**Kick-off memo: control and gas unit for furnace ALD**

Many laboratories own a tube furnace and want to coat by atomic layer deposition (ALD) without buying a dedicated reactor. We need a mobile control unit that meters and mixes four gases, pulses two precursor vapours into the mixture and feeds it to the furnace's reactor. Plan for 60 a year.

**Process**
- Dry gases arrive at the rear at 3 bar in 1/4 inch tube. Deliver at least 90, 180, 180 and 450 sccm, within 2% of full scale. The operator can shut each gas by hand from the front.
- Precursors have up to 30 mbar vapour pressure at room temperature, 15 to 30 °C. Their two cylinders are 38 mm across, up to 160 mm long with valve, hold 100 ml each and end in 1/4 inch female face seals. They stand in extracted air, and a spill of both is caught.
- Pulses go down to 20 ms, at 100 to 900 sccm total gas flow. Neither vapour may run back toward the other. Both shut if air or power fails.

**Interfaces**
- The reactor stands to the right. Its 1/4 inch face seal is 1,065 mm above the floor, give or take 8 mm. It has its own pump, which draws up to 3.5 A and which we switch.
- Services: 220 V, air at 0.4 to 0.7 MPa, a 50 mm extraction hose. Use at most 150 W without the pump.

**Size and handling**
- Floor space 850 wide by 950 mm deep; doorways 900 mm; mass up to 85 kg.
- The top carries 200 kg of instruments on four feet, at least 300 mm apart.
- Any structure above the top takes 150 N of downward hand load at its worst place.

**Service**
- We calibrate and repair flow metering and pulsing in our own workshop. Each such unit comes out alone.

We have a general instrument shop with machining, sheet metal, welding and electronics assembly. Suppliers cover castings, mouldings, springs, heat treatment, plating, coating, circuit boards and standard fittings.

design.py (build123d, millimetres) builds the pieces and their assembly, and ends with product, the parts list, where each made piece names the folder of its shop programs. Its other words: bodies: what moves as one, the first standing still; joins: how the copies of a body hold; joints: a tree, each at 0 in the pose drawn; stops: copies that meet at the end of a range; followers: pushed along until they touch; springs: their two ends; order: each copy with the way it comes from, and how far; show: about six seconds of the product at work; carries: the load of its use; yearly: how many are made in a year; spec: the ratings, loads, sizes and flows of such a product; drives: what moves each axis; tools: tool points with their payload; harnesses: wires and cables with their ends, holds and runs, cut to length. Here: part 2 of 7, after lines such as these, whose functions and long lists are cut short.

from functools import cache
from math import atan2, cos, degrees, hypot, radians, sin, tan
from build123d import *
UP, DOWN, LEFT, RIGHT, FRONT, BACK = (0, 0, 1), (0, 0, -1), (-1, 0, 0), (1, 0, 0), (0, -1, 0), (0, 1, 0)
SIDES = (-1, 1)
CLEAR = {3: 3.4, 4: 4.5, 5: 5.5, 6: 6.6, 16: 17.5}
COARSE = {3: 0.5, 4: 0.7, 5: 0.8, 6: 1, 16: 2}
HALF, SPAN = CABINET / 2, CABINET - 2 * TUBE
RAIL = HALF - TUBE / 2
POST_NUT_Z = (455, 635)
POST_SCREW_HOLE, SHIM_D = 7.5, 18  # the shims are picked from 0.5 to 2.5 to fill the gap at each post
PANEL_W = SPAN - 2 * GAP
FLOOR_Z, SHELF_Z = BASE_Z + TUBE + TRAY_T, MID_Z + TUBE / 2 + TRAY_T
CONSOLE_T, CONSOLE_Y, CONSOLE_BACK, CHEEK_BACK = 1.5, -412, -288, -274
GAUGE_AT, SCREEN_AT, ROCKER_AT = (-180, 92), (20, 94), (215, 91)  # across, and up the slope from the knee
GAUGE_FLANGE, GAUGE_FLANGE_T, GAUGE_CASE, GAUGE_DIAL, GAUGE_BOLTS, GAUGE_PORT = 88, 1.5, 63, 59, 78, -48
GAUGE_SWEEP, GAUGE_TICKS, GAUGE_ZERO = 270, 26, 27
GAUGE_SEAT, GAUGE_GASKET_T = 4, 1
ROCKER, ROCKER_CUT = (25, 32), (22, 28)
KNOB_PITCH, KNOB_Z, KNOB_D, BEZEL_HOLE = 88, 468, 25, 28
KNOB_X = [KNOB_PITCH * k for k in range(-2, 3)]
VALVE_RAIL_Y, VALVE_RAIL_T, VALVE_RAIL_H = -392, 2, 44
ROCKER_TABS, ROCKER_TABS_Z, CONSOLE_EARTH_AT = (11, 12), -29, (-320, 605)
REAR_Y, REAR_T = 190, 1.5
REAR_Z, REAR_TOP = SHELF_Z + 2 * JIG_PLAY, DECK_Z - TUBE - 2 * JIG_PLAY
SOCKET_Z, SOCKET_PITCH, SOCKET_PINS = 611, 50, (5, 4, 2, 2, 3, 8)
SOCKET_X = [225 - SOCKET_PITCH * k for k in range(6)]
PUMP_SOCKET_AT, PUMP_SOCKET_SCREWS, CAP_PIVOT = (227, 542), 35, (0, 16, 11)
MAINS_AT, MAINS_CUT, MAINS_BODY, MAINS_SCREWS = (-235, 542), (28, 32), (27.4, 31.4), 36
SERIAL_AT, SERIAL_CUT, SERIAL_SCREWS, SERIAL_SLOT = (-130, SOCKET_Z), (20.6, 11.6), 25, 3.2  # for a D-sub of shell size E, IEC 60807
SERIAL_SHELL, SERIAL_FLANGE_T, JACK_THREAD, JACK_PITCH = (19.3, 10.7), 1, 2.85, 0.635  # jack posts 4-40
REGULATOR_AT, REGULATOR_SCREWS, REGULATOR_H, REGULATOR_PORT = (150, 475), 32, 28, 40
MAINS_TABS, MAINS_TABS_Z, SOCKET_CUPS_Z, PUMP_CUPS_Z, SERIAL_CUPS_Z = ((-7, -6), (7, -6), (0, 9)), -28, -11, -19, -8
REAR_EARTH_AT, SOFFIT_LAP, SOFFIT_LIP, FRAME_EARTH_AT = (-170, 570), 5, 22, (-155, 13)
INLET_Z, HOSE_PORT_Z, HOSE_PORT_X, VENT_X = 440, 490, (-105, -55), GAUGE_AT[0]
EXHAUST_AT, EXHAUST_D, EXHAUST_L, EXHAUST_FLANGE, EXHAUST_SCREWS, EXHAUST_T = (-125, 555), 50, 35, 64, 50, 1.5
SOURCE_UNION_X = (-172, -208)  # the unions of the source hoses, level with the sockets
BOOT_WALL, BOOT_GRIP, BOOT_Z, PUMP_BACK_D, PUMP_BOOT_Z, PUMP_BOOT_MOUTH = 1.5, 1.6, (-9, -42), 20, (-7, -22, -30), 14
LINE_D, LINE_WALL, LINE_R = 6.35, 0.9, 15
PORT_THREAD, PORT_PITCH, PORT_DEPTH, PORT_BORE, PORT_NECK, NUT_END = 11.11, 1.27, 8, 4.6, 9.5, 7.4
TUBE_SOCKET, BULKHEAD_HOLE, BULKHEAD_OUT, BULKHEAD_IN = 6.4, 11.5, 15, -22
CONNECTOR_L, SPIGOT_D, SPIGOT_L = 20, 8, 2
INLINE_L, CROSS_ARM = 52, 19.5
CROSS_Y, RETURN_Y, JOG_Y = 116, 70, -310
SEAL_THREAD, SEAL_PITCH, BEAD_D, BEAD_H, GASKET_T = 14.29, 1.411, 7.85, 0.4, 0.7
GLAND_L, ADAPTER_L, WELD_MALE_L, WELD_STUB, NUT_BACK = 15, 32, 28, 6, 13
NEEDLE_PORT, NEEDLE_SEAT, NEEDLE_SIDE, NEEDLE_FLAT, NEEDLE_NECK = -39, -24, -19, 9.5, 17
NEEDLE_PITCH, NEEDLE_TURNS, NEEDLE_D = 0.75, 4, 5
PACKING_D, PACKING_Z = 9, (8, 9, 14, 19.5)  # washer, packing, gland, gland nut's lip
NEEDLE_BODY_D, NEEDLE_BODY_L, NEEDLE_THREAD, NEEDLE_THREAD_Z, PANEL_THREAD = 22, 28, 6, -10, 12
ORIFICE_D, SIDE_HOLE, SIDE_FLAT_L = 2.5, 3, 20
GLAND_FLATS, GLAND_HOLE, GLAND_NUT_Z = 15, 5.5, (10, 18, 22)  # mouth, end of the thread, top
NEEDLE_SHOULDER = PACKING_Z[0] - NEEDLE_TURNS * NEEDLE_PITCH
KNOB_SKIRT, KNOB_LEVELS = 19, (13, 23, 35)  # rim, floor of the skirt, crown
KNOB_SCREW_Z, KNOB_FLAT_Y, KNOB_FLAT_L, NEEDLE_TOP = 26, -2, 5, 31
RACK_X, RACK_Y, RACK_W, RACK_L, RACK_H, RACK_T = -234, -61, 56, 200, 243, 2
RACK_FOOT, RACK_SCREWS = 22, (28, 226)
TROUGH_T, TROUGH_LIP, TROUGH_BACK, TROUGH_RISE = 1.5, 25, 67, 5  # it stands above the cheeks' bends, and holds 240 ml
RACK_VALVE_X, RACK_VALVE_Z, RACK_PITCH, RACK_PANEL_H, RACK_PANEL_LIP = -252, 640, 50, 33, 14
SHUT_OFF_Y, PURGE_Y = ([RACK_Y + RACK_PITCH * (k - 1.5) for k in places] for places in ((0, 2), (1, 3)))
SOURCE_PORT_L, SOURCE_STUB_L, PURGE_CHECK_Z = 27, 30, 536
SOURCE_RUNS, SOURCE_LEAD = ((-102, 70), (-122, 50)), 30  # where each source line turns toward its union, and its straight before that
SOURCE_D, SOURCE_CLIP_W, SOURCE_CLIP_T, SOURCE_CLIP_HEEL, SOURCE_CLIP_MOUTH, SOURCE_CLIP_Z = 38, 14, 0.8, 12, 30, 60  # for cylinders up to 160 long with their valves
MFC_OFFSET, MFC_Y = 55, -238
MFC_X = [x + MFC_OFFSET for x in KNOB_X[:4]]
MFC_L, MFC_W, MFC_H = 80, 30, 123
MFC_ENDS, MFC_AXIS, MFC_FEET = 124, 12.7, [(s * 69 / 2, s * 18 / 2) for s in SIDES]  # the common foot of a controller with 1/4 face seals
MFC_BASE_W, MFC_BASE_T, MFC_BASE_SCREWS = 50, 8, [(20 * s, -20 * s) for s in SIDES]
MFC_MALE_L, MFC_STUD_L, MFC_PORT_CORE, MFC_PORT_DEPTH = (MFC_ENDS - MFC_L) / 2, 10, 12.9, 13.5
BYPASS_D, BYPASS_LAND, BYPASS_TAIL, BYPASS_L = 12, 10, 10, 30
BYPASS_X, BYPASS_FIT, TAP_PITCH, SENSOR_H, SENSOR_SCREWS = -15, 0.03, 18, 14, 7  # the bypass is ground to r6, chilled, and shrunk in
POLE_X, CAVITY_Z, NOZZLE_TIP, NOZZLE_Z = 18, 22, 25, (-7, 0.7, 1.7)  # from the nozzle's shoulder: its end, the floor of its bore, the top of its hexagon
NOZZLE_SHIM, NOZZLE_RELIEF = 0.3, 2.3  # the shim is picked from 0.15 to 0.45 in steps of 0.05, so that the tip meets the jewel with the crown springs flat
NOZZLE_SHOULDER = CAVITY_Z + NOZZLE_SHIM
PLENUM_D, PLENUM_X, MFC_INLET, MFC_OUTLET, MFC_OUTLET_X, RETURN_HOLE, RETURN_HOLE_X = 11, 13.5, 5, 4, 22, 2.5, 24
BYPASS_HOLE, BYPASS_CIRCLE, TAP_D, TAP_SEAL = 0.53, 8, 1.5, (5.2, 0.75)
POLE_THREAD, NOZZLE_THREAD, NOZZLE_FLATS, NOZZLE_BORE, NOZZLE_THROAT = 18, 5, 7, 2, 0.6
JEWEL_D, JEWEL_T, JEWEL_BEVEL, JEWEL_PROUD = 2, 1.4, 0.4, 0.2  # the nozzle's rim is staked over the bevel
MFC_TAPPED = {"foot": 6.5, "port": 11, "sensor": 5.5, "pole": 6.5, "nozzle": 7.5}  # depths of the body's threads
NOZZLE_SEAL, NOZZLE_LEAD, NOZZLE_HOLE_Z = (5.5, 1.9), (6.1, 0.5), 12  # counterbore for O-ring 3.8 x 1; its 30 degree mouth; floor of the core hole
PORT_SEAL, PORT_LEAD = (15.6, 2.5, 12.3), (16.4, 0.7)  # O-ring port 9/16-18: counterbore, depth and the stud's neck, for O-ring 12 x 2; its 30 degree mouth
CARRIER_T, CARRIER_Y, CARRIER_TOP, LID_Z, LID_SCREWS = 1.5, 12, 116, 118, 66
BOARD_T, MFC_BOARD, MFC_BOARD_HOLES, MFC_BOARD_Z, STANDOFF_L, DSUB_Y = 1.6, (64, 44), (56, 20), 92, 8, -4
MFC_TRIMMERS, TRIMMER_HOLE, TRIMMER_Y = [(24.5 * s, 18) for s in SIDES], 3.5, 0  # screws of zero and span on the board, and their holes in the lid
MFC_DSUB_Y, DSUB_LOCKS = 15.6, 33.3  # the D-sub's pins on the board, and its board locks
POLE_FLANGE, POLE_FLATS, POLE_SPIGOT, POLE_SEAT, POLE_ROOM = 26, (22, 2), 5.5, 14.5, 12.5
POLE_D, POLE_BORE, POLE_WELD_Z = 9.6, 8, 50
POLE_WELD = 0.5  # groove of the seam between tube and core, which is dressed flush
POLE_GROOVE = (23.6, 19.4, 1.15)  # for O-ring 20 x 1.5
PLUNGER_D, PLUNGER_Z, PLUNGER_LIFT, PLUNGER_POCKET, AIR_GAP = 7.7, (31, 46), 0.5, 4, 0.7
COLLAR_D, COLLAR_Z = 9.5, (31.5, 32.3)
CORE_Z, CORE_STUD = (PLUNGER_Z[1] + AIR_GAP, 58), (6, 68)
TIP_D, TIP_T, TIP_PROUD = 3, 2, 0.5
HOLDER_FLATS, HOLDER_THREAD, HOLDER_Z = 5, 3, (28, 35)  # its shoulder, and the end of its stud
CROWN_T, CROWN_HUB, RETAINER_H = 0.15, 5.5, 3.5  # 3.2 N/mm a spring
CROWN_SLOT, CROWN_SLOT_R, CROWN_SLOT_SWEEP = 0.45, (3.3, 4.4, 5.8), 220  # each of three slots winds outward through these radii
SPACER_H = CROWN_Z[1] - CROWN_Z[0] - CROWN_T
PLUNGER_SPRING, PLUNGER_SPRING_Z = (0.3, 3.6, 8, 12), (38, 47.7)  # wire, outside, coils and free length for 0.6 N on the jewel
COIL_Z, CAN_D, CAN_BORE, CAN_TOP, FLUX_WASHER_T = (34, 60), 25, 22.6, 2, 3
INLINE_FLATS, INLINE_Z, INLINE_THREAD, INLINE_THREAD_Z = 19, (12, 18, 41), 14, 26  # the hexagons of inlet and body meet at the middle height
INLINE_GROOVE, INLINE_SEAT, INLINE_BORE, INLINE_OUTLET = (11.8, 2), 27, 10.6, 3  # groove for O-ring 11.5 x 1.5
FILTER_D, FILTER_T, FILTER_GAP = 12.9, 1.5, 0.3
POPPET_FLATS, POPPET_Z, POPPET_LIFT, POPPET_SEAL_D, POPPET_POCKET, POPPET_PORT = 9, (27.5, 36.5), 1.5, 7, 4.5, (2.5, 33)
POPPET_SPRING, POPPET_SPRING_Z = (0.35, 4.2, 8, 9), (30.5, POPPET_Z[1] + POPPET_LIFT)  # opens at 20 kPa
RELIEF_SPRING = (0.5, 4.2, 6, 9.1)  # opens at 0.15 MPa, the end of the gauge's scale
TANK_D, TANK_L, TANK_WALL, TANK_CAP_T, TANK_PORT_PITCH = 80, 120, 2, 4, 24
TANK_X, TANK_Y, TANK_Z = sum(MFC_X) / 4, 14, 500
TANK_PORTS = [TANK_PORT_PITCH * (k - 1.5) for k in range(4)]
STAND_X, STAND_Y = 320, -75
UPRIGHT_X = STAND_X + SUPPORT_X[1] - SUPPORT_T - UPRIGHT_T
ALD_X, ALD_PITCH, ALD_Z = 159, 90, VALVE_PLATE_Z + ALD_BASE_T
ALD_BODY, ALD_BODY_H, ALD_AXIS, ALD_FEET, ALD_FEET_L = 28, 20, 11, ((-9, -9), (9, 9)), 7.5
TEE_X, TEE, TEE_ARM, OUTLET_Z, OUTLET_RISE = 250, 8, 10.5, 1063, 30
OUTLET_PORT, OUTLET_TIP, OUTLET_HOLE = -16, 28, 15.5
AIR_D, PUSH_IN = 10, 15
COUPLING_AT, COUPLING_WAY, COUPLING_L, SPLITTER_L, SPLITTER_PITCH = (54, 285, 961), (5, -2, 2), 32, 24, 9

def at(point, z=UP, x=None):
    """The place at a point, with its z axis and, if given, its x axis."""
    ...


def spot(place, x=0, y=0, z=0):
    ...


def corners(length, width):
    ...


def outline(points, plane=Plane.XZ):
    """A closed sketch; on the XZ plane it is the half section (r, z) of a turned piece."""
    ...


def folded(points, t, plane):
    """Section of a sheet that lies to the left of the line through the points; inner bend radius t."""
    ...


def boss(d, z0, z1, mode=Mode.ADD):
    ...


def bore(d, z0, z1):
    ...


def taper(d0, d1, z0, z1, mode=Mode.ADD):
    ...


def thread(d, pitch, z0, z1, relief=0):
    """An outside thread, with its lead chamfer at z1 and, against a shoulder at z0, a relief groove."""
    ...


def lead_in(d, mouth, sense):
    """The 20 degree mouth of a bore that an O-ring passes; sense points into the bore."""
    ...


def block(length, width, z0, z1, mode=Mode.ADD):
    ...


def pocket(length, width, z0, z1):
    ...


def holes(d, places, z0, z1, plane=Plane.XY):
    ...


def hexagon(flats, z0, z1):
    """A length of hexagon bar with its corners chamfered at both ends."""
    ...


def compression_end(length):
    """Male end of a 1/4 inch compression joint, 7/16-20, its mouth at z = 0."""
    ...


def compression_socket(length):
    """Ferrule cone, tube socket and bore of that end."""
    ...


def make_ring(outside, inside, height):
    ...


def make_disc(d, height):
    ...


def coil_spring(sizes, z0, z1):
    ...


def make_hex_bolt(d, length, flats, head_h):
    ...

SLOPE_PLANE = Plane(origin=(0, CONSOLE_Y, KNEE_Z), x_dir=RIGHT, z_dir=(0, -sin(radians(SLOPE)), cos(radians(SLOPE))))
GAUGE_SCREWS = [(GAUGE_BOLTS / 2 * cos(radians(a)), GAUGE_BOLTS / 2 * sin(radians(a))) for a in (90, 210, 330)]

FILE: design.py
def make_gauge_case():
    r, dial, flange = GAUGE_CASE / 2, GAUGE_DIAL / 2, GAUGE_FLANGE / 2
    with BuildPart() as case:
        revolve(outline([(0, -26), (r - 2, -26), (r, -24), (r, 0), (flange, 0), (flange, 0.7), (flange - 0.8, GAUGE_FLANGE_T), (34, GAUGE_FLANGE_T),
                         (34, 5.5), (32, 8), (dial, 8), (dial, 7), (dial + 1, 7), (dial + 1, GAUGE_SEAT), (dial, GAUGE_SEAT), (dial, 0), (0, 0)]))
        holes(CLEAR[4], GAUGE_SCREWS, 0, GAUGE_FLANGE_T)
        add(hexagon(14, GAUGE_PORT + 10, -25))
        with Locations(at((0, 0, GAUGE_PORT), DOWN)):
            compression_end(10)
            compression_socket(20)
        bore(2.1, -8, 0)
    return case.part


def make_gauge_dial():
    with BuildPart() as dial:
        boss(GAUGE_DIAL, 0, 2)
        bore(2.1, 0, 2)
        with BuildSketch(Plane.XY.offset(2)):
            for count, length in ((GAUGE_TICKS, 3), (6, 6)):
                with PolarLocations(27 - length / 2, count, 90 - GAUGE_SWEEP / 2, GAUGE_SWEEP, endpoint=True):
                    Rectangle(length, 0.6)
        extrude(amount=-0.3, mode=Mode.SUBTRACT)
    return dial.part


def make_gauge_pointer():
    with BuildPart() as pointer:
        with BuildSketch(Plane.XY.offset(2.6)):
            Polygon((-1.6, -11), (1.6, -11), (0.3, 24), (-0.3, 24), align=None)
            with Locations((0, 0), (0, -11)):
                Circle(2.8)
        extrude(amount=0.6)
        boss(2, -8, 2.6)
    return pointer.part


def make_rocker_housing():
    with BuildPart() as housing:
        block(*ROCKER, 0, 2.5)
        chamfer(housing.edges().group_by(Axis.Z)[-1], 1)
        block(*ROCKER_CUT, -20, 0)
        for s in SIDES:  # latches
            y = s * ROCKER_CUT[1] / 2
            extrude(outline([(y, -8), (y + s * 0.5, -CONSOLE_T), (y, -CONSOLE_T)], Plane.YZ), amount=5, both=True)
        pocket(19, 25.6, -8, 3)
        holes(3.1, [(0, 0)], -10.5, 10.5, Plane.YZ)
        with Locations(*corners(*ROCKER_TABS)):  # 6.3 mm tabs
            block(6.3, 0.8, ROCKER_TABS_Z, -20)
    return housing.part


def make_rocker():
    with BuildPart() as rocker:
        extrude(outline([(-11.5, -3), (11.5, -3), (11.5, 3), (0, 4), (-10, 7), (-11.5, 3)], Plane.YZ), amount=9.3, both=True)
        with Locations(Plane.YZ):
            boss(3, -10.4, 10.4)
    return rocker.part


# ---------------------------------------------------------------- rear panel

GAS_PORTS = [(x, INLET_Z) for x in KNOB_X[:4]] + [(x, HOSE_PORT_Z) for x in HOSE_PORT_X] + [(VENT_X, TANK_Z)] + [(x, SOCKET_Z) for x in SOURCE_UNION_X]
FLANGE_SCREWS = [(x + s * pitch / 2, z) for (x, z), pitch in ((PUMP_SOCKET_AT, PUMP_SOCKET_SCREWS), (MAINS_AT, MAINS_SCREWS)) for s in SIDES]
REGULATOR_HOLES = [(REGULATOR_AT[0] + s * REGULATOR_SCREWS / 2, REGULATOR_AT[1] + s * REGULATOR_SCREWS / 2) for s in SIDES]
JACK_POSTS = [(SERIAL_AT[0] + s * SERIAL_SCREWS / 2, SERIAL_AT[1]) for s in SIDES]
EXHAUST_HOLES = [(EXHAUST_AT[0] + x, EXHAUST_AT[1] + z) for x, z in corners(EXHAUST_SCREWS, EXHAUST_SCREWS)]
FLANGE_T = 2.5


def make_rear_panel():
    """Built about the middle of its face's lower edge, with wings that reach back to the posts."""
    w, wing = PANEL_W / 2, HALF - 3 - REAR_Y
    with BuildPart() as panel:
        extrude(folded([(-w, wing), (-w, -REAR_T), (w, -REAR_T), (w, wing)], REAR_T, Plane.XY), amount=REAR_TOP - REAR_Z, dir=UP)
        with BuildSketch(Plane.XZ), Locations((0, -REAR_Z)):
            for d, places in ((16.2, [(x, SOCKET_Z) for x in SOCKET_X]), (PUMP_BACK_D + 0.5, [PUMP_SOCKET_AT]), (BULKHEAD_HOLE, GAS_PORTS),
                              (CLEAR[3], FLANGE_SCREWS), (CLEAR[4], REGULATOR_HOLES + EXHAUST_HOLES), (4, [REAR_EARTH_AT]),
                              (EXHAUST_D - 2 * EXHAUST_T, [EXHAUST_AT])):
                with Locations(*places):
                    Circle(d / 2)
            for place, size in ((MAINS_AT, MAINS_CUT), (SERIAL_AT, SERIAL_CUT)):
                with Locations(place):
                    RectangleRounded(*size, 0.8)
            with Locations(SERIAL_AT):
                SlotCenterToCenter(SERIAL_SCREWS, SERIAL_SLOT)
        extrude(amount=REAR_T, mode=Mode.SUBTRACT)
        holes(POST_SCREW_HOLE, [(RAIL - REAR_Y, z - REAR_Z) for z in POST_NUT_Z], -w, w, Plane.YZ)
    return panel.part


def pin_places(pins):
    ring = min(pins, 7)
    return [(3.8 * sin(radians(360 * k / ring)), 3.8 * cos(radians(360 * k / ring))) for k in range(ring)] + [(0, 0)] * (pins - ring)


def make_signal_socket(pins):
    """Round panel socket, M16 x 1."""
    with BuildPart() as socket:
        revolve(outline([(0, -7), (8, -7), (8, 0), (9.5, 0), (9.5, 1.4), (9, 2), (8, 2), (8, 8.5), (7.5, 9), (6.5, 9), (6.5, -5), (0, -5)]))
        with Locations(*pin_places(pins)):
            boss(1.6, SOCKET_CUPS_Z, 7)
        with Locations((6.5, 0)):  # key
            boss(2.4, 2, 8.5)
    return socket.part


def make_socket_insert(pins):
    with BuildPart() as insert:
        boss(13, -5, 2)
        holes(1.6, pin_places(pins), -5, 2)
    return insert.part


def make_pump_socket():
    with BuildPart() as socket:
        with BuildSketch() as flange:
            Polygon((-26, 0), (0, -18), (26, 0), (0, 18), align=None)
            fillet(flange.vertices().sort_by(Axis.X)[::3], 4.5)
            fillet(flange.vertices().sort_by(Axis.Y)[0], 14)
            with Locations((0, 14)):
                RectangleRounded(16, 12, 1)
        extrude(amount=FLANGE_T)
        boss(23, 0, 14)
        boss(PUMP_BACK_D, -14, 0)
        bore(18, 9, 14)
        holes(2.5, pin_places(3), 0, 9)
        with Locations(*pin_places(3)):
            boss(2.5, PUMP_CUPS_Z, -14)
        with Locations(*[(7 * s, CAP_PIVOT[1]) for s in SIDES]):  # hinge lugs
            block(2, 6, 0, CAP_PIVOT[2])
        with Locations(at(CAP_PIVOT, RIGHT)):
            boss(6, 6, 8)
            boss(6, -8, -6)
            boss(2, -8.6, 8.6)
        holes(CLEAR[3], [(s * PUMP_SOCKET_SCREWS / 2, 0) for s in SIDES], 0, FLANGE_T)
    return socket.part


def make_pump_socket_cap():
    _, y, z = CAP_PIVOT
    with BuildPart() as cap:
        boss(24.5, 14, 18)
        chamfer(cap.edges().group_by(Axis.Z)[-1], 0.6)
        with BuildSketch(Plane.YZ):
            Polygon((9, 18), (9, 15), (12.5, 15), (y - 2, z), (y + 2, z + 1), (13.5, 18), align=None)
            with Locations((y, z)):
                Circle(2.6)
                Circle(1.05, mode=Mode.SUBTRACT)
        extrude(amount=5.8, both=True)
    return cap.part


def make_mains_inlet():
    """IEC 60320 C14 with a fuse drawer."""
    with BuildPart() as inlet:
        with BuildSketch():
            RectangleRounded(44, 36, 5)
        extrude(amount=FLANGE_T)
        block(*MAINS_BODY, -20, 0)
        extrude(outline([(-12.5, -3), (12.5, -3), (12.5, 9), (7.5, 14), (-7.5, 14), (-12.5, 9)], Plane.XY.offset(FLANGE_T)), amount=17, dir=DOWN, mode=Mode.SUBTRACT)
        with Locations((-7, 3.5), (7, 3.5), (0, 7.5)):
            block(2, 4, -15, -1)
        with Locations(*MAINS_TABS):
            block(6.3, 0.8, MAINS_TABS_Z, -20)
        with Locations((0, -10)):
            block(24, 9, 0, FLANGE_T + 1)
        holes(CLEAR[3], [(s * MAINS_SCREWS / 2, 0) for s in SIDES], 0, FLANGE_T)
    return inlet.part


def make_serial_socket():
    """D-sub, 9 ways."""
    with BuildPart() as socket:
        block(31, 12.5, 0, SERIAL_FLANGE_T)
        block(*SERIAL_SHELL, SERIAL_CUPS_Z, 0)
        with BuildSketch() as shell:
            Trapezoid(17, 8, 80, rotation=180)
            fillet(shell.vertices(), 2)
        extrude(amount=SERIAL_FLANGE_T + 6)
        holes(1, [(2.77 * (k - 2), 1.4) for k in range(5)] + [(2.77 * (k - 1.5), -1.4) for k in range(4)], 3, 8)
        holes(SERIAL_SLOT, [(s * SERIAL_SCREWS / 2, 0) for s in SIDES], 0, SERIAL_FLANGE_T)
    return socket.part


def make_jack_post():
    with BuildPart() as post:
        add(make_hex_bolt(JACK_THREAD, 8, 4.75, 6))
        bore(JACK_THREAD, 1.5, 6)
    return post.part


def make_tab_boot(length, width):
    """It grips the back of a mains part, and reaches past the receptacles on its tabs"""
    with BuildPart() as boot:
        block(length + 2 * BOOT_WALL, width + 2 * BOOT_WALL, *BOOT_Z)
        fillet(boot.edges().filter_by(Axis.Z), BOOT_WALL)
        pocket(length - BOOT_GRIP, width - BOOT_GRIP, *BOOT_Z)
    return boot.part


def make_pump_boot():
    (lip, knee, mouth), r, neck = PUMP_BOOT_Z, (PUMP_BACK_D - BOOT_GRIP) / 2, PUMP_BOOT_MOUTH / 2
    with BuildPart() as boot:
        revolve(outline([(r, lip), (r, knee), (neck, mouth), (neck + BOOT_WALL, mouth), (r + BOOT_WALL, knee), (r + BOOT_WALL, lip)]))
    return boot.part


def make_exhaust_spigot():
    """The laboratory's 50 mm extraction hose draws the gas bay's air off here"""
    with BuildPart() as spigot:
        with BuildSketch():
            RectangleRounded(EXHAUST_FLANGE, EXHAUST_FLANGE, 5)
        extrude(amount=EXHAUST_T)
        boss(EXHAUST_D, 0, EXHAUST_L)
        bore(EXHAUST_D - 2 * EXHAUST_T, 0, EXHAUST_L)
        holes(CLEAR[4], corners(EXHAUST_SCREWS, EXHAUST_SCREWS), 0, EXHAUST_T)
    return spigot.part


def make_air_regulator():
    with BuildPart() as regulator:
        with BuildSketch():
            RectangleRounded(42, 42, 4)
        extrude(amount=REGULATOR_H)
        revolve(outline([(0, REGULATOR_H), (17, REGULATOR_H), (15, 44), (13, 44), (13, 46), (15, 46), (14, 66), (0, 66)]))
        with Locations(*[at((s * REGULATOR_PORT, 0, REGULATOR_H / 2), (s, 0, 0)) for s in SIDES]):  # push-in ports for 10 mm tube
            boss(18, -20, 0)
            bore(AIR_D, -PUSH_IN, 0)
            bore(7, -REGULATOR_PORT, 0)
        holes(CLEAR[4], corners(REGULATOR_SCREWS, REGULATOR_SCREWS), 0, 28)
    return regulator.part


# ---------------------------------------------------------------- tube fittings

def make_tube_nut():
    with BuildPart() as nut:
        add(hexagon(14.3, NUT_END - 12.7, NUT_END))
        bore(PORT_THREAD, NUT_END - 12.7, 4.9)
        bore(6.5, 0, NUT_END)
    return nut.part


def make_ferrule_pair():
    r = LINE_D / 2
    with BuildPart() as ferrules:
        revolve(outline([(r, -2.5), (3.4, -2.5), (4.3, 0), (4.6, 0.8), (4.6, 2.4), (3.9, 2.4), (3.9, 3.2), (4.6, 3.2), (4.6, 4.9), (r, 4.9)]))
    return ferrules.part


def make_bulkhead_union():
    with BuildPart() as union:
        add(hexagon(15.9, 0, 5))
        boss(PORT_THREAD, BULKHEAD_IN, 0)
        with Locations((0, 0, BULKHEAD_OUT)):
            compression_end(10)
        with Locations(Pos(0, 0, BULKHEAD_OUT), at((0, 0, BULKHEAD_IN), DOWN)):
            compression_socket(20)
    return union.part


CROSS_MOUTHS = [at(Vector(arm) * CROSS_ARM, arm) for arm in (LEFT, RIGHT, FRONT, BACK)]
TEE_MOUTHS = CROSS_MOUTHS[1:]


def make_branch_union(mouths):
    with BuildPart() as union:
        Box(14, 14, 12.7)
        with Locations(*mouths):
            compression_end(CROSS_ARM - 7)
            compression_socket(CROSS_ARM - 2.5)
        Box(5, 5, 5, mode=Mode.SUBTRACT)
    return union.part


def make_weld_connector():
    with BuildPart() as connector:
        boss(SPIGOT_D - 0.05, -SPIGOT_L, 0)
        add(hexagon(12.7, 6, 10))
        with Locations((0, 0, CONNECTOR_L)):
            compression_end(CONNECTOR_L)
            compression_socket(CONNECTOR_L + SPIGOT_L)
    return connector.part


def make_pressure_sensor():
    with BuildPart() as sensor:
        boss(LINE_D, -PORT_DEPTH, 14)
        add(hexagon(22, 14, 22))
        boss(21, 22, 60)
        boss(12, 60, 70)
        bore(PORT_BORE, -PORT_DEPTH, 18)
    return sensor.part


def seal_bead():
    """The bead of a 1/4 face seal, its crest at z = 0."""
    with Locations((0, 0, -0.8)):
        Torus(BEAD_D / 2, 0.8)


def face_seal_male(length):
    """Male 1/4 face seal, 9/16-18."""
    boss(12.2, -4.8, -BEAD_H)
    boss(SEAL_THREAD, -length, -4.8)
    seal_bead()


def make_seal_gland():
    with BuildPart() as gland:
        boss(11.4, -3, -BEAD_H)
        boss(12.65, -4.8, -3)
        boss(8.9, WELD_STUB - GLAND_L, -4.8)
        boss(LINE_D, -GLAND_L, -4.8)
        seal_bead()
        bore(PORT_BORE, -GLAND_L, 0)
    return gland.part


def make_seal_nut():
    with BuildPart() as nut:
        add(hexagon(19.05, -7.9, 12.7))
        bore(SEAL_THREAD, -4.8, 12.7)
        bore(9.1, -7.9, 0)
        holes(1.5, [(0, 0.4)], 0, 10, Plane.XZ)  # leak test port
    return nut.part


def make_seal_cap():
    """It closes a source port while no cylinder is on"""
    with BuildPart() as cap:
        add(make_seal_nut())
        boss(SEAL_THREAD, -7.9, -BEAD_H)
        seal_bead()
    return cap.part


def make_seal_adapter():
    with BuildPart() as adapter:
        face_seal_male(15.7)
        add(hexagon(15.9, 10 - ADAPTER_L, -15.7))
        with Locations(at((0, 0, -ADAPTER_L), DOWN)):
            compression_end(10)
            compression_socket(ADAPTER_L)
    return adapter.part


def make_seal_weld_end():
    with BuildPart() as end:
        face_seal_male(15.7)
        add(hexagon(15.9, -21, -15.7))
        boss(LINE_D, -WELD_MALE_L, -21)
        bore(PORT_BORE, -WELD_MALE_L, 0)
    return end.part


def make_source_port():
    """Male 1/4 face seal, which takes the female nut on a precursor cylinder's valve"""
    with BuildPart() as connector:
        boss(SPIGOT_D - 0.05, -SPIGOT_L, 0)
        with Locations((0, 0, SOURCE_PORT_L)):
            boss(PORT_NECK, -SOURCE_PORT_L, -21)
            add(hexagon(15.9, -21, -15.7))
            face_seal_male(15.7)
        bore(PORT_BORE, -SPIGOT_L, SOURCE_PORT_L)
    return connector.part


def make_reactor_outlet():
    with BuildPart() as outlet:
        add(hexagon(22.2, -6, 0))
        with Locations((0, 0, OUTLET_TIP)):
            face_seal_male(OUTLET_TIP)
        boss(LINE_D, OUTLET_PORT, 0)
        bore(PORT_BORE, OUTLET_PORT, OUTLET_TIP)
    return outlet.part


# ---------------------------------------------------------------- gas lines, from mouth to mouth of their fittings

GAUGE = Location(SLOPE_PLANE) * Pos(*GAUGE_AT)
BULKHEAD_Y = REAR_Y + BULKHEAD_IN
NEEDLE_Y, SIDE_Y, SIDE_X = VALVE_RAIL_Y - NEEDLE_PORT, VALVE_RAIL_Y - NEEDLE_SIDE, NEEDLE_FLAT + CONNECTOR_L
MFC_Z, MFC_WELDS = SHELF_Z + MFC_BASE_T + MFC_AXIS, MFC_ENDS + 2 * (GASKET_T + GLAND_L)
CHECK_Y, TANK_PORT_Y = MFC_Y + MFC_WELDS / 2 + PORT_DEPTH + INLINE_L, TANK_Y - TANK_D / 2 - CONNECTOR_L
CROSS_X, RETURN_X = HOSE_PORT_X[1], KNOB_X[4] + MFC_OFFSET
SOURCE_X, RACK_MOUTH_X = RACK_VALVE_X - NEEDLE_SIDE, RACK_VALVE_X - NEEDLE_PORT
SOURCE_TEE_X = RACK_MOUTH_X + SOURCE_STUB_L + TEE_ARM
FEED_STEPS = [(TANK_X + port - x, TANK_Z - MFC_Z) for x, port in zip(MFC_X, TANK_PORTS)]


def feed_route(step):
    run = TANK_PORT_Y - CHECK_Y
    return [(0, 0, 0), (0, run / 2, 0), (0, run / 2, hypot(*step)), (0, run, hypot(*step))]


def source_route(k):
    x, (run_x, run_y), y = SOURCE_UNION_X[k], SOURCE_RUNS[k], SHUT_OFF_Y[k]
    return [(x, BULKHEAD_Y, SOCKET_Z), (x, BULKHEAD_Y - SOURCE_LEAD, SOCKET_Z), (run_x, run_y, RACK_VALVE_Z), (run_x, y, RACK_VALVE_Z), (SOURCE_TEE_X + TEE_ARM, y, RACK_VALVE_Z)]


ROUTES = {
    "Inlet line": [(0, BULKHEAD_Y - INLINE_L, INLET_Z), (0, JOG_Y + KNOB_Z - INLET_Z, INLET_Z), (0, JOG_Y, KNOB_Z), (0, NEEDLE_Y, KNOB_Z)],
    "Meter line": [(SIDE_X, SIDE_Y, KNOB_Z), (MFC_OFFSET, SIDE_Y, KNOB_Z), (MFC_OFFSET, SIDE_Y + KNOB_Z - MFC_Z, MFC_Z), (MFC_OFFSET, MFC_Y - MFC_WELDS / 2, MFC_Z)],
    "Outer feed line": feed_route(FEED_STEPS[0]),
    "Inner feed line": feed_route(FEED_STEPS[1]),
    "Tank stub": [(TANK_X - TANK_L / 2 - CONNECTOR_L, TANK_Y, TANK_Z), (VENT_X + CROSS_ARM, TANK_Y, TANK_Z)],
    "Vent line": [(VENT_X, TANK_Y + CROSS_ARM + INLINE_L, TANK_Z), (VENT_X, BULKHEAD_Y, TANK_Z)],
    "Purge header": [(VENT_X, TANK_Y - CROSS_ARM, TANK_Z), (VENT_X, PURGE_Y[0] + CROSS_ARM, TANK_Z)],
    "Gauge line": [(VENT_X, PURGE_Y[0] - CROSS_ARM, TANK_Z), (VENT_X, SHUT_OFF_Y[0], TANK_Z), spot(GAUGE, z=GAUGE_PORT - 30), spot(GAUGE, z=GAUGE_PORT)],
    "Mixture line": [(TANK_X + TANK_L / 2 + CONNECTOR_L, TANK_Y, TANK_Z), (KNOB_X[4], TANK_Y, TANK_Z), (KNOB_X[4], TANK_PORT_Y, TANK_Z),
                     (KNOB_X[4], TANK_PORT_Y - TANK_Z + KNOB_Z, KNOB_Z), (KNOB_X[4], NEEDLE_Y, KNOB_Z)],
    "Return line": [(KNOB_X[4] + SIDE_X, SIDE_Y, KNOB_Z), (RETURN_X, SIDE_Y, KNOB_Z), (RETURN_X, RETURN_Y, KNOB_Z),
                    (CROSS_X, RETURN_Y, HOSE_PORT_Z), (CROSS_X, CROSS_Y - CROSS_ARM, HOSE_PORT_Z)],
    "Carrier stub": [(CROSS_X, CROSS_Y + CROSS_ARM, HOSE_PORT_Z), (CROSS_X, BULKHEAD_Y, HOSE_PORT_Z)],
    "Carrier bend": [(CROSS_X - CROSS_ARM, CROSS_Y, HOSE_PORT_Z), (HOSE_PORT_X[0], CROSS_Y, HOSE_PORT_Z), (HOSE_PORT_X[0], BULKHEAD_Y, HOSE_PORT_Z)],
    "Purge bend": [(VENT_X - CROSS_ARM, 0, TANK_Z), (SOURCE_X, 0, TANK_Z), (SOURCE_X, 0, PURGE_CHECK_Z - PORT_DEPTH)],
    "Purge link": [(RACK_MOUTH_X, 0, RACK_VALVE_Z), (SOURCE_TEE_X, 0, RACK_VALVE_Z), (SOURCE_TEE_X, TEE_ARM - RACK_PITCH, RACK_VALVE_Z)],
    "Purge stub": [(SOURCE_X, 0, PURGE_CHECK_Z + INLINE_L), (SOURCE_X, 0, RACK_VALVE_Z - SIDE_X)],
    "Source stub": [(RACK_MOUTH_X, 0, RACK_VALVE_Z), (SOURCE_TEE_X - TEE_ARM, 0, RACK_VALVE_Z)],
    "Source line A": source_route(0),
    "Source line B": source_route(1),
}
WELDED_LAST = ("Meter line", "Purge bend", "Purge link", "Source stub", "Source line A", "Source line B")  # these end in a butt weld

# The butt-welded manifold from both ALD valves to the reactor outlet
ALD_Y = [STAND_Y - s * ALD_PITCH / 2 for s in SIDES]
MANIFOLD_X, MANIFOLD_Z = ALD_X + ALD_BODY / 2 + WELD_STUB + GLAND_L + GASKET_T + WELD_MALE_L, ALD_Z + ALD_AXIS
RISER_X = TEE_X + 30
WELDED_ROUTES = {
    "Manifold stub": [(MANIFOLD_X, ALD_Y[0], MANIFOLD_Z), (TEE_X - TEE_ARM, ALD_Y[0], MANIFOLD_Z)],
    "Manifold bend": [(MANIFOLD_X, ALD_Y[1], MANIFOLD_Z), (TEE_X, ALD_Y[1], MANIFOLD_Z), (TEE_X, ALD_Y[0] - TEE_ARM, MANIFOLD_Z)],
    "Manifold riser": [(TEE_X + TEE_ARM, ALD_Y[0], MANIFOLD_Z), (RISER_X, ALD_Y[0], MANIFOLD_Z),
                       (RISER_X + (OUTLET_Z - MANIFOLD_Z) / tan(radians(OUTLET_RISE)), ALD_Y[0], OUTLET_Z), (UPRIGHT_X + OUTLET_PORT, ALD_Y[0], OUTLET_Z)],
}


def line_points(name):
    """Corners of a line about its first mouth. An end that is not welded is carried on to the floor of its socket."""
    route = (ROUTES | WELDED_ROUTES)[name]
    first = 0 if name in WELDED_ROUTES else PORT_DEPTH
    last = 0 if name in WELDED_LAST else first
    p = [Vector(*q) - Vector(*route[0]) for q in route]
    return [p[0] + (p[0] - p[1]).normalized() * first, *p[1:-1], p[-1] + (p[-1] - p[-2]).normalized() * last]


def bent_tube(points, radius, d, wall):
    with BuildPart() as tube:
        with BuildLine() as path:
            if len(points) > 2:
                FilletPolyline(*points, radius=radius)
            else:
                Line(*points)
        with BuildSketch(Plane(origin=points[0], z_dir=points[1] - points[0])):
            Circle(d / 2)
            Circle(d / 2 - wall, mode=Mode.SUBTRACT)
        sweep(path=path.line)
    return tube.part


def make_line(name):
    return bent_tube(line_points(name), LINE_R, LINE_D, LINE_WALL)


AIR_PORT = Vector(REGULATOR_AT[0] - REGULATOR_PORT + PUSH_IN, REAR_Y + REGULATOR_H / 2, REGULATOR_AT[1])


def make_air_tube():
    last, heading = Vector(COUPLING_AT), Vector(COUPLING_WAY).normalized()
    points = [AIR_PORT, AIR_PORT + (-75, 0, 0), Vector(-22, 326, 560), Vector(-28, 326, 855), last - heading * 60, last + heading * PUSH_IN]
    return bent_tube([p - AIR_PORT for p in points], [60, 100, 150, 90], AIR_D, 1)


def make_manifold_tee():
    with BuildPart() as tee:
        Box(TEE, TEE, TEE)
        with Locations(*[at((0, 0, 0), arm) for arm in (LEFT, RIGHT, FRONT)]):
            boss(LINE_D, TEE / 2, TEE_ARM)
        holes(PORT_BORE, [(0, 0)], -TEE_ARM, TEE_ARM, Plane.YZ)
        holes(LINE_D - 2 * LINE_WALL, [(0, 0)], 0, TEE_ARM, Plane.XZ)
    return tee.part


# ---------------------------------------------------------------- needle valve

def make_needle_body():
    with BuildPart() as body:
        boss(NEEDLE_BODY_D, -NEEDLE_BODY_L, 0)
        chamfer(body.edges().filter_by(GeomType.CIRCLE), 0.5)
        thread(PANEL_THREAD, 1, 0, NEEDLE_NECK, relief=2)
        with Locations(at((0, 0, NEEDLE_PORT), DOWN)):
            compression_end(-NEEDLE_PORT - NEEDLE_BODY_L)
            compression_socket(PORT_DEPTH)
        bore(PACKING_D, PACKING_Z[0], NEEDLE_NECK)
        bore(NEEDLE_THREAD, NEEDLE_THREAD_Z, PACKING_Z[0])  # M6 x 0.75
        bore(NEEDLE_THREAD - NEEDLE_PITCH, NEEDLE_SEAT, NEEDLE_THREAD_Z)
        bore(ORIFICE_D, NEEDLE_PORT, NEEDLE_SEAT)
        with Locations(at((NEEDLE_FLAT, 0, NEEDLE_SIDE), RIGHT, UP)):
            pocket(SIDE_FLAT_L, NEEDLE_BODY_D, 0, 5)
            bore(SPIGOT_D, -SPIGOT_L, 0)
            bore(SIDE_HOLE, -NEEDLE_FLAT, 0)
    return body.part


def make_needle():
    shoulder, r = NEEDLE_SHOULDER, NEEDLE_D / 2 - 0.02
    with BuildPart() as needle:
        revolve(outline([(0, NEEDLE_SEAT - 3), (0.5, NEEDLE_SEAT - 3), (1.75, NEEDLE_SEAT + 2), (1.75, -9), (NEEDLE_THREAD / 2, -8),
                         (NEEDLE_THREAD / 2, shoulder), (r, shoulder), (r, NEEDLE_TOP - 0.5), (r - 0.5, NEEDLE_TOP), (0, NEEDLE_TOP)]))
        with Locations((0, KNOB_FLAT_Y - 1, KNOB_SCREW_Z)):  # flat for the knob's set screw
            pocket(NEEDLE_D, 2, -KNOB_FLAT_L / 2, KNOB_FLAT_L / 2)
    return needle.part


def make_packing_washer():
    return make_ring(PACKING_D - 0.1, NEEDLE_D + 0.1, PACKING_Z[1] - PACKING_Z[0])


def make_packing():
    return make_ring(PACKING_D, NEEDLE_D - 0.1, PACKING_Z[2] - PACKING_Z[1])


def make_packing_gland():
    return make_ring(PACKING_D - 0.1, NEEDLE_D + 0.1, PACKING_Z[3] - PACKING_Z[2])


def make_gland_nut():
    mouth, thread_end, top = GLAND_NUT_Z
    with BuildPart() as nut:
        add(hexagon(GLAND_FLATS, mouth, top))
        bore(PANEL_THREAD, mouth, thread_end)  # M12 x 1
        bore(PANEL_THREAD - 1, mouth, PACKING_Z[3])
        bore(GLAND_HOLE, mouth, top)
    return nut.part


def make_knob():
    r, (rim, floor, crown) = KNOB_D / 2, KNOB_LEVELS
    with BuildPart() as knob:
        with BuildSketch(Plane.XZ) as section:
            with BuildLine():
                Polyline((0, crown), (0, rim), (r, rim), (r, crown - 3))
                RadiusArc((0, crown), (r, crown - 3), 28)
            make_face()
            fillet(section.vertices().group_by(Axis.X)[-1].sort_by(Axis.Y)[-1], 3)
        revolve()
        bore(KNOB_SKIRT, rim, floor)
        bore(NEEDLE_D, floor, NEEDLE_TOP)
        holes(3, [(0, KNOB_SCREW_Z)], 0, r, Plane.XZ)
    return knob.part


# ---------------------------------------------------------------- source rack

SOURCE_CLIP_X = RACK_X + RACK_W / 2 - TROUGH_T


def make_source_trough():
    """Welded tight between the cheeks, it catches what a cylinder spills."""
    w = RACK_W / 2
    with BuildPart() as trough:
        extrude(folded([(-w, TROUGH_LIP), (-w, 0), (w, 0), (w, TROUGH_BACK)], TROUGH_T, Plane.XZ), amount=RACK_L / 2, both=True)
        holes(CLEAR[4], [(y - RACK_Y, SOURCE_CLIP_Z - TROUGH_RISE) for y in SHUT_OFF_Y], 0, w, Plane.YZ)
    return trough.part


def make_rack_cheek():
    across, apart = RACK_SCREWS
    with BuildPart() as cheek:
        extrude(folded([(0, RACK_H), (0, 0), (RACK_FOOT, 0)], RACK_T, Plane.YZ), amount=RACK_W / 2, both=True)
        holes(CLEAR[5], [(s * across / 2, (apart - RACK_L) / 2) for s in SIDES], 0, RACK_T)
    return cheek.part


def make_rack_panel():
    """Built about the middle of its valves, which stand on its back."""
    top, t = SHELF_Z + RACK_H - RACK_VALVE_Z, VALVE_RAIL_T
    with BuildPart() as panel:
        extrude(folded([(RACK_PANEL_LIP - t, top), (-t, top), (-t, top - RACK_PANEL_H)], t, Plane.XZ), amount=RACK_L / 2, both=True)
        holes(PANEL_THREAD + 1.5, [(y - RACK_Y, 0) for y in SHUT_OFF_Y + PURGE_Y], -t, 0, Plane.YZ)  # play for each valve to follow its tubes
    return panel.part

def make_source_clip():
    """Spring clip about its cylinder's axis, with its heel toward +x and flared lips."""
    r, lip, heel, mouth = SOURCE_D / 2, SOURCE_D / 2 + 1, SOURCE_CLIP_X - SOURCE_X, SOURCE_CLIP_MOUTH / 2
    with BuildPart() as clip:
        with BuildSketch():
            for t, mode in ((SOURCE_CLIP_T, Mode.ADD), (0, Mode.SUBTRACT)):
                Circle(r + t, mode=mode)
                Rectangle(heel - SOURCE_CLIP_T + t, SOURCE_CLIP_HEEL + 2 * t, align=(Align.MIN, Align.CENTER), mode=mode)
                Polygon((0, mouth / 2 + t), (-lip, r + t), (-lip, -r - t), (0, -mouth / 2 - t), align=None, mode=mode)
        extrude(amount=SOURCE_CLIP_W / 2, both=True)
        holes(CLEAR[4], [(0, 0)], 0, heel, Plane.YZ)
    return clip.part


# ---------------------------------------------------------------- in-line filter, check valve and relief valve

@cache
def inline_inlet(gap=0):
    """Tube stub, hexagon, seal groove and thread."""
    (low, joint, _), (groove_d, groove_w) = INLINE_Z, INLINE_GROOVE
    with BuildPart() as inlet:
        boss(LINE_D, -PORT_DEPTH, low)
        add(hexagon(INLINE_FLATS, low, joint - gap))
        boss(groove_d, low, joint + groove_w)
        thread(INLINE_THREAD, 1, joint + groove_w, INLINE_THREAD_Z)
    return inlet.part


def make_filter_inlet():
    """Its rim clamps the sintered disc on the body's shoulder, while the hexagons stay apart."""
    with BuildPart() as inlet:
        add(inline_inlet(FILTER_GAP))
        boss(FILTER_D - 0.3, INLINE_THREAD_Z, INLINE_SEAT)
        bore(PORT_BORE, -PORT_DEPTH, INLINE_SEAT)
        bore(INLINE_BORE, INLINE_SEAT - FILTER_T, INLINE_SEAT)
    return inlet.part


def make_check_inlet():
    with BuildPart() as inlet:
        add(inline_inlet())
        taper(PORT_BORE + 2.8, PORT_BORE + 0.8, INLINE_THREAD_Z, INLINE_SEAT)
        bore(PORT_BORE, -PORT_DEPTH, INLINE_SEAT)
    return inlet.part


def make_inline_body():
    _, joint, top = INLINE_Z
    with BuildPart() as body:
        add(hexagon(INLINE_FLATS, joint, top))
        with Locations((0, 0, INLINE_L)):
            compression_end(INLINE_L - top)
            compression_socket(PORT_DEPTH)
        lead_in(INLINE_THREAD + 0.2, joint - 0.7, 1)
        bore(INLINE_THREAD + 0.2, joint, joint + INLINE_GROOVE[1])
        bore(INLINE_THREAD, joint, INLINE_SEAT)  # M14 x 1
        bore(INLINE_THREAD - 1, joint, INLINE_SEAT + FILTER_T)
        bore(INLINE_BORE, joint, POPPET_SPRING_Z[1])
        bore(INLINE_OUTLET, joint, INLINE_L)
    return body.part


def make_poppet():
    """Guided by its corners; the gas passes its flats, and leaves by the cross hole and the spring's pocket."""
    (low, high), (port_d, port_z) = POPPET_Z, POPPET_PORT
    with BuildPart() as poppet:
        add(hexagon(POPPET_FLATS, low, high))
        bore(POPPET_SEAL_D, low, low + TIP_T - TIP_PROUD)
        bore(POPPET_POCKET, POPPET_SPRING_Z[0], high)
        holes(port_d, [(0, port_z)], -POPPET_FLATS, POPPET_FLATS, Plane.XZ)
    return poppet.part


def make_poppet_seal():
    return make_disc(POPPET_SEAL_D - 0.1, TIP_T)


def make_poppet_spring():
    return coil_spring(POPPET_SPRING, *POPPET_SPRING_Z)


def make_relief_spring():
    return coil_spring(RELIEF_SPRING, *POPPET_SPRING_Z)


# ---------------------------------------------------------------- mass flow controller

TAPS = [(BYPASS_X + s * TAP_PITCH / 2, 0) for s in SIDES]
SENSOR_HOLES = [(BYPASS_X, s * SENSOR_SCREWS / 2) for s in SIDES]
LID_HOLES = [(s * LID_SCREWS / 2, DSUB_Y) for s in SIDES]
MFC_FACES = [at((s * MFC_L / 2, 0, MFC_AXIS), (s, 0, 0), UP) for s in SIDES]
MFC_BOARD_SCREWS = [(x, y - 8) for x, y in corners(*MFC_BOARD_HOLES)]
DSUB_LOCK_HOLES = [(s * DSUB_LOCKS / 2, MFC_DSUB_Y) for s in SIDES]
TRIMMER_HOLES = [(x, TRIMMER_Y) for x, _ in MFC_TRIMMERS]
CARRIER_Z = MFC_W + SENSOR_H
CARRIER_WEB = at((0, CARRIER_Y, MFC_BOARD_Z), FRONT, RIGHT)


def make_mfc_body():
    with BuildPart() as body:
        block(MFC_L, MFC_W, 0, MFC_W)
        with Locations(at((0, 0, MFC_AXIS), RIGHT)):
            bore(MFC_PORT_CORE, -MFC_L / 2, BYPASS_X - BYPASS_LAND / 2)
            bore(BYPASS_D, -MFC_L / 2, BYPASS_X + BYPASS_LAND / 2)
            bore(PLENUM_D, BYPASS_X, PLENUM_X)
            bore(MFC_INLET, PLENUM_X, POLE_X + 1)
            bore(MFC_OUTLET, MFC_OUTLET_X, MFC_L / 2)
        holes(TAP_D, TAPS, MFC_AXIS, MFC_W)
        holes(TAP_SEAL[0], TAPS, MFC_W - TAP_SEAL[1], MFC_W)
        holes(3, SENSOR_HOLES, MFC_W - MFC_TAPPED["sensor"], MFC_W)
        with Locations((POLE_X, 0)):
            bore(POLE_THREAD, MFC_W - MFC_TAPPED["pole"], MFC_W)  # M18 x 1
            bore(POLE_THREAD - 1, CAVITY_Z, MFC_W)
            bore(NOZZLE_THREAD, CAVITY_Z - MFC_TAPPED["nozzle"], CAVITY_Z)
            bore(NOZZLE_THREAD - COARSE[NOZZLE_THREAD], NOZZLE_HOLE_Z, CAVITY_Z)
            bore(NOZZLE_SEAL[0], CAVITY_Z - NOZZLE_SEAL[1], CAVITY_Z)
            taper(NOZZLE_LEAD[0], NOZZLE_SEAL[0], CAVITY_Z, CAVITY_Z - NOZZLE_LEAD[1], Mode.SUBTRACT)
        holes(RETURN_HOLE, [(RETURN_HOLE_X, 0)], MFC_AXIS, CAVITY_Z)
        holes(4, MFC_FEET, 0, MFC_TAPPED["foot"])
        with Locations(*MFC_FACES):
            bore(SEAL_THREAD, -MFC_TAPPED["port"], 0)  # 9/16-18
            bore(MFC_PORT_CORE, -MFC_PORT_DEPTH, 0)
            bore(PORT_SEAL[0], -PORT_SEAL[1], 0)
            taper(PORT_LEAD[0], PORT_SEAL[0], 0, -PORT_LEAD[1], Mode.SUBTRACT)
    return body.part


def make_mfc_connector():
    """Male 1/4 face seal on a 9/16-18 stud; built about the shoulder that meets the body."""
    _, neck_l, neck_d = PORT_SEAL
    with BuildPart() as connector:
        with Locations((0, 0, MFC_MALE_L)):
            face_seal_male(15.7)
        add(hexagon(19.05, 0, MFC_MALE_L - 15.7))
        boss(neck_d, -neck_l, 0)
        thread(SEAL_THREAD, SEAL_PITCH, -neck_l, -MFC_STUD_L)
        bore(PORT_BORE, -MFC_STUD_L, MFC_MALE_L)
    return connector.part


def make_mfc_base():
    """It lifts the nuts of the face seals a spanner's width off the shelf, and is screwed down from above."""
    with BuildPart() as base:
        with BuildSketch():
            RectangleRounded(MFC_L + 2, MFC_BASE_W, 4)
        extrude(amount=MFC_BASE_T)
        holes(CLEAR[4], MFC_BASE_SCREWS, 0, MFC_BASE_T)
        with Locations(*MFC_FEET), Locations(Rot(180, 0, 0)):
            CounterSinkHole(CLEAR[4] / 2, 4.48, counter_sink_angle=90)
    return base.part


def make_bypass_ring(count, grinding_stock=0):
    """Its passages are 57 bores long, so that their pressure drop rises with the flow as the sensor's does."""
    front = -BYPASS_LAND / 2
    with BuildPart() as ring:
        boss(BYPASS_D + BYPASS_FIT + grinding_stock, front, front + BYPASS_LAND)
        chamfer(ring.edges().filter_by(GeomType.CIRCLE), 0.3)
        boss(BYPASS_TAIL, front, front + BYPASS_L)
        with PolarLocations(BYPASS_CIRCLE / 2, count):
            bore(BYPASS_HOLE, front, front + BYPASS_L)
    return ring.part


def make_flow_sensor():
    with BuildPart() as sensor:
        block(30, 16, 0, SENSOR_H)
        holes(TAP_D, [(s * TAP_PITCH / 2, 0) for s in SIDES], 0, 10)
        pocket(TAP_PITCH + 2, 2, 9, 11)  # room of the wound capillary
        holes(CLEAR[3], [(0, y) for _, y in SENSOR_HOLES], 0, SENSOR_H)
    return sensor.part


def make_mfc_nozzle(staked=True):
    (end, floor, top), tip = NOZZLE_Z, NOZZLE_TIP - NOZZLE_SHOULDER
    with BuildPart() as nozzle:
        add(hexagon(NOZZLE_FLATS, 0, top))
        taper(4.4, 2.8, top, tip - JEWEL_PROUD)
        thread(NOZZLE_THREAD, COARSE[NOZZLE_THREAD], 0, end, relief=NOZZLE_RELIEF)
        bore(NOZZLE_BORE, end, floor)
        bore(NOZZLE_THROAT, floor, tip)
        bore(JEWEL_D, tip - JEWEL_T, tip - JEWEL_BEVEL if staked else tip)
        if staked:
            taper(JEWEL_D, JEWEL_D - 2 * JEWEL_BEVEL, tip - JEWEL_BEVEL, tip, Mode.SUBTRACT)
    return nozzle.part


def make_orifice(microns):
    with BuildPart() as jewel:
        boss(JEWEL_D + 0.02, 0, JEWEL_T)
        chamfer(jewel.edges().group_by(Axis.Z)[-1], JEWEL_BEVEL)
        chamfer(jewel.edges().group_by(Axis.Z)[0], JEWEL_BEVEL / 2)
        bore(microns / 1000, 0, JEWEL_T)
    return jewel.part


def make_pole_tube():
    """Non-magnetic: it keeps the gas from the coil, centres the crown springs and stops the plunger's collar."""
    flats, flats_h = POLE_FLATS
    with BuildPart() as pole:
        thread(POLE_THREAD, 1, MFC_W, MFC_W - POLE_SPIGOT, relief=1.2)
        boss(POLE_FLANGE, MFC_W, COIL_Z[0])
        boss(POLE_D, MFC_W, POLE_WELD_Z)
        chamfer(pole.edges().group_by(Axis.Z)[-1], POLE_WELD)
        with Locations((0, 0, MFC_W)):
            add(make_ring(*POLE_GROOVE), mode=Mode.SUBTRACT)
        with Locations(*[(0, s * POLE_FLANGE / 2) for s in SIDES]):  # spanner flats
            pocket(POLE_FLANGE, POLE_FLANGE - flats, COIL_Z[0] - flats_h, COIL_Z[0])
        bore(POLE_SEAT, CAVITY_Z, PLUNGER_Z[0])
        bore(POLE_ROOM, CAVITY_Z, COLLAR_Z[1] + PLUNGER_LIFT)
        bore(POLE_BORE, CAVITY_Z, POLE_WELD_Z)
    return pole.part


def make_pole_core():
    (low, high), (stud_d, top) = CORE_Z, CORE_STUD
    with BuildPart() as core:
        boss(POLE_D, POLE_WELD_Z, high)
        chamfer(core.edges().group_by(Axis.Z)[0], POLE_WELD)
        boss(POLE_BORE - 0.04, low, POLE_WELD_Z)
        thread(stud_d, COARSE[stud_d], high, top, relief=1.5)
        bore(PLUNGER_POCKET, low, PLUNGER_SPRING_Z[1])
    return core.part


def make_plunger():
    """It stands on two crown springs, clear of the tube all round, so that it moves by microns without sticking."""
    low, high = PLUNGER_Z
    with BuildPart() as plunger:
        boss(CROWN_HUB, low, high)
        boss(COLLAR_D, *COLLAR_Z)
        boss(PLUNGER_D, COLLAR_Z[0], high)
        bore(HOLDER_THREAD, low, HOLDER_Z[1] + 1)  # M3
        bore(HOLDER_THREAD - COARSE[HOLDER_THREAD], low, high)
        bore(PLUNGER_POCKET, PLUNGER_SPRING_Z[0], high)
    return plunger.part


def make_crown_spring():
    """Three curved arms between hub and rim: soft along the axis, stiff across it."""
    with BuildPart() as spring:
        add(make_ring(POLE_SEAT - 0.05, HOLDER_THREAD + 0.05, CROWN_T))
        with BuildSketch():
            with BuildLine(mode=Mode.PRIVATE):
                arc = ThreePointArc(*[Vector(r, 0).rotate(Axis.Z, k * CROWN_SLOT_SWEEP / 2) for k, r in enumerate(CROWN_SLOT_R)])
            with PolarLocations(0, 3):
                SlotArc(arc, CROWN_SLOT)
        extrude(amount=CROWN_T, both=True, mode=Mode.SUBTRACT)
    return spring.part


def make_hub_spacer():
    return make_ring(CROWN_HUB, HOLDER_THREAD + 0.1, SPACER_H)


def make_rim_spacer():
    return make_ring(POLE_SEAT - 0.1, POLE_ROOM, SPACER_H)


def make_rim_retainer():
    with BuildPart() as retainer:
        boss(POLE_SEAT + 0.04, 0, RETAINER_H)
        chamfer(retainer.edges().group_by(Axis.Z)[-1], 0.3)
        bore(POLE_ROOM, 0, RETAINER_H)
    return retainer.part


def make_tip_holder():
    """Its stud centres the hubs of both crown springs, and clamps them to the plunger."""
    low, (shoulder, top) = NOZZLE_TIP + TIP_PROUD, HOLDER_Z
    with BuildPart() as holder:
        add(hexagon(HOLDER_FLATS, low, shoulder))
        thread(HOLDER_THREAD, COARSE[HOLDER_THREAD], shoulder, top)
        bore(TIP_D, low, NOZZLE_TIP + TIP_T)
    return holder.part


def make_plunger_tip():
    return make_disc(TIP_D + 0.2, TIP_T)


def make_plunger_spring():
    return coil_spring(PLUNGER_SPRING, *PLUNGER_SPRING_Z)


def make_flux_washer():
    return make_ring(CAN_BORE - 0.1, POLE_D + 0.1, FLUX_WASHER_T)
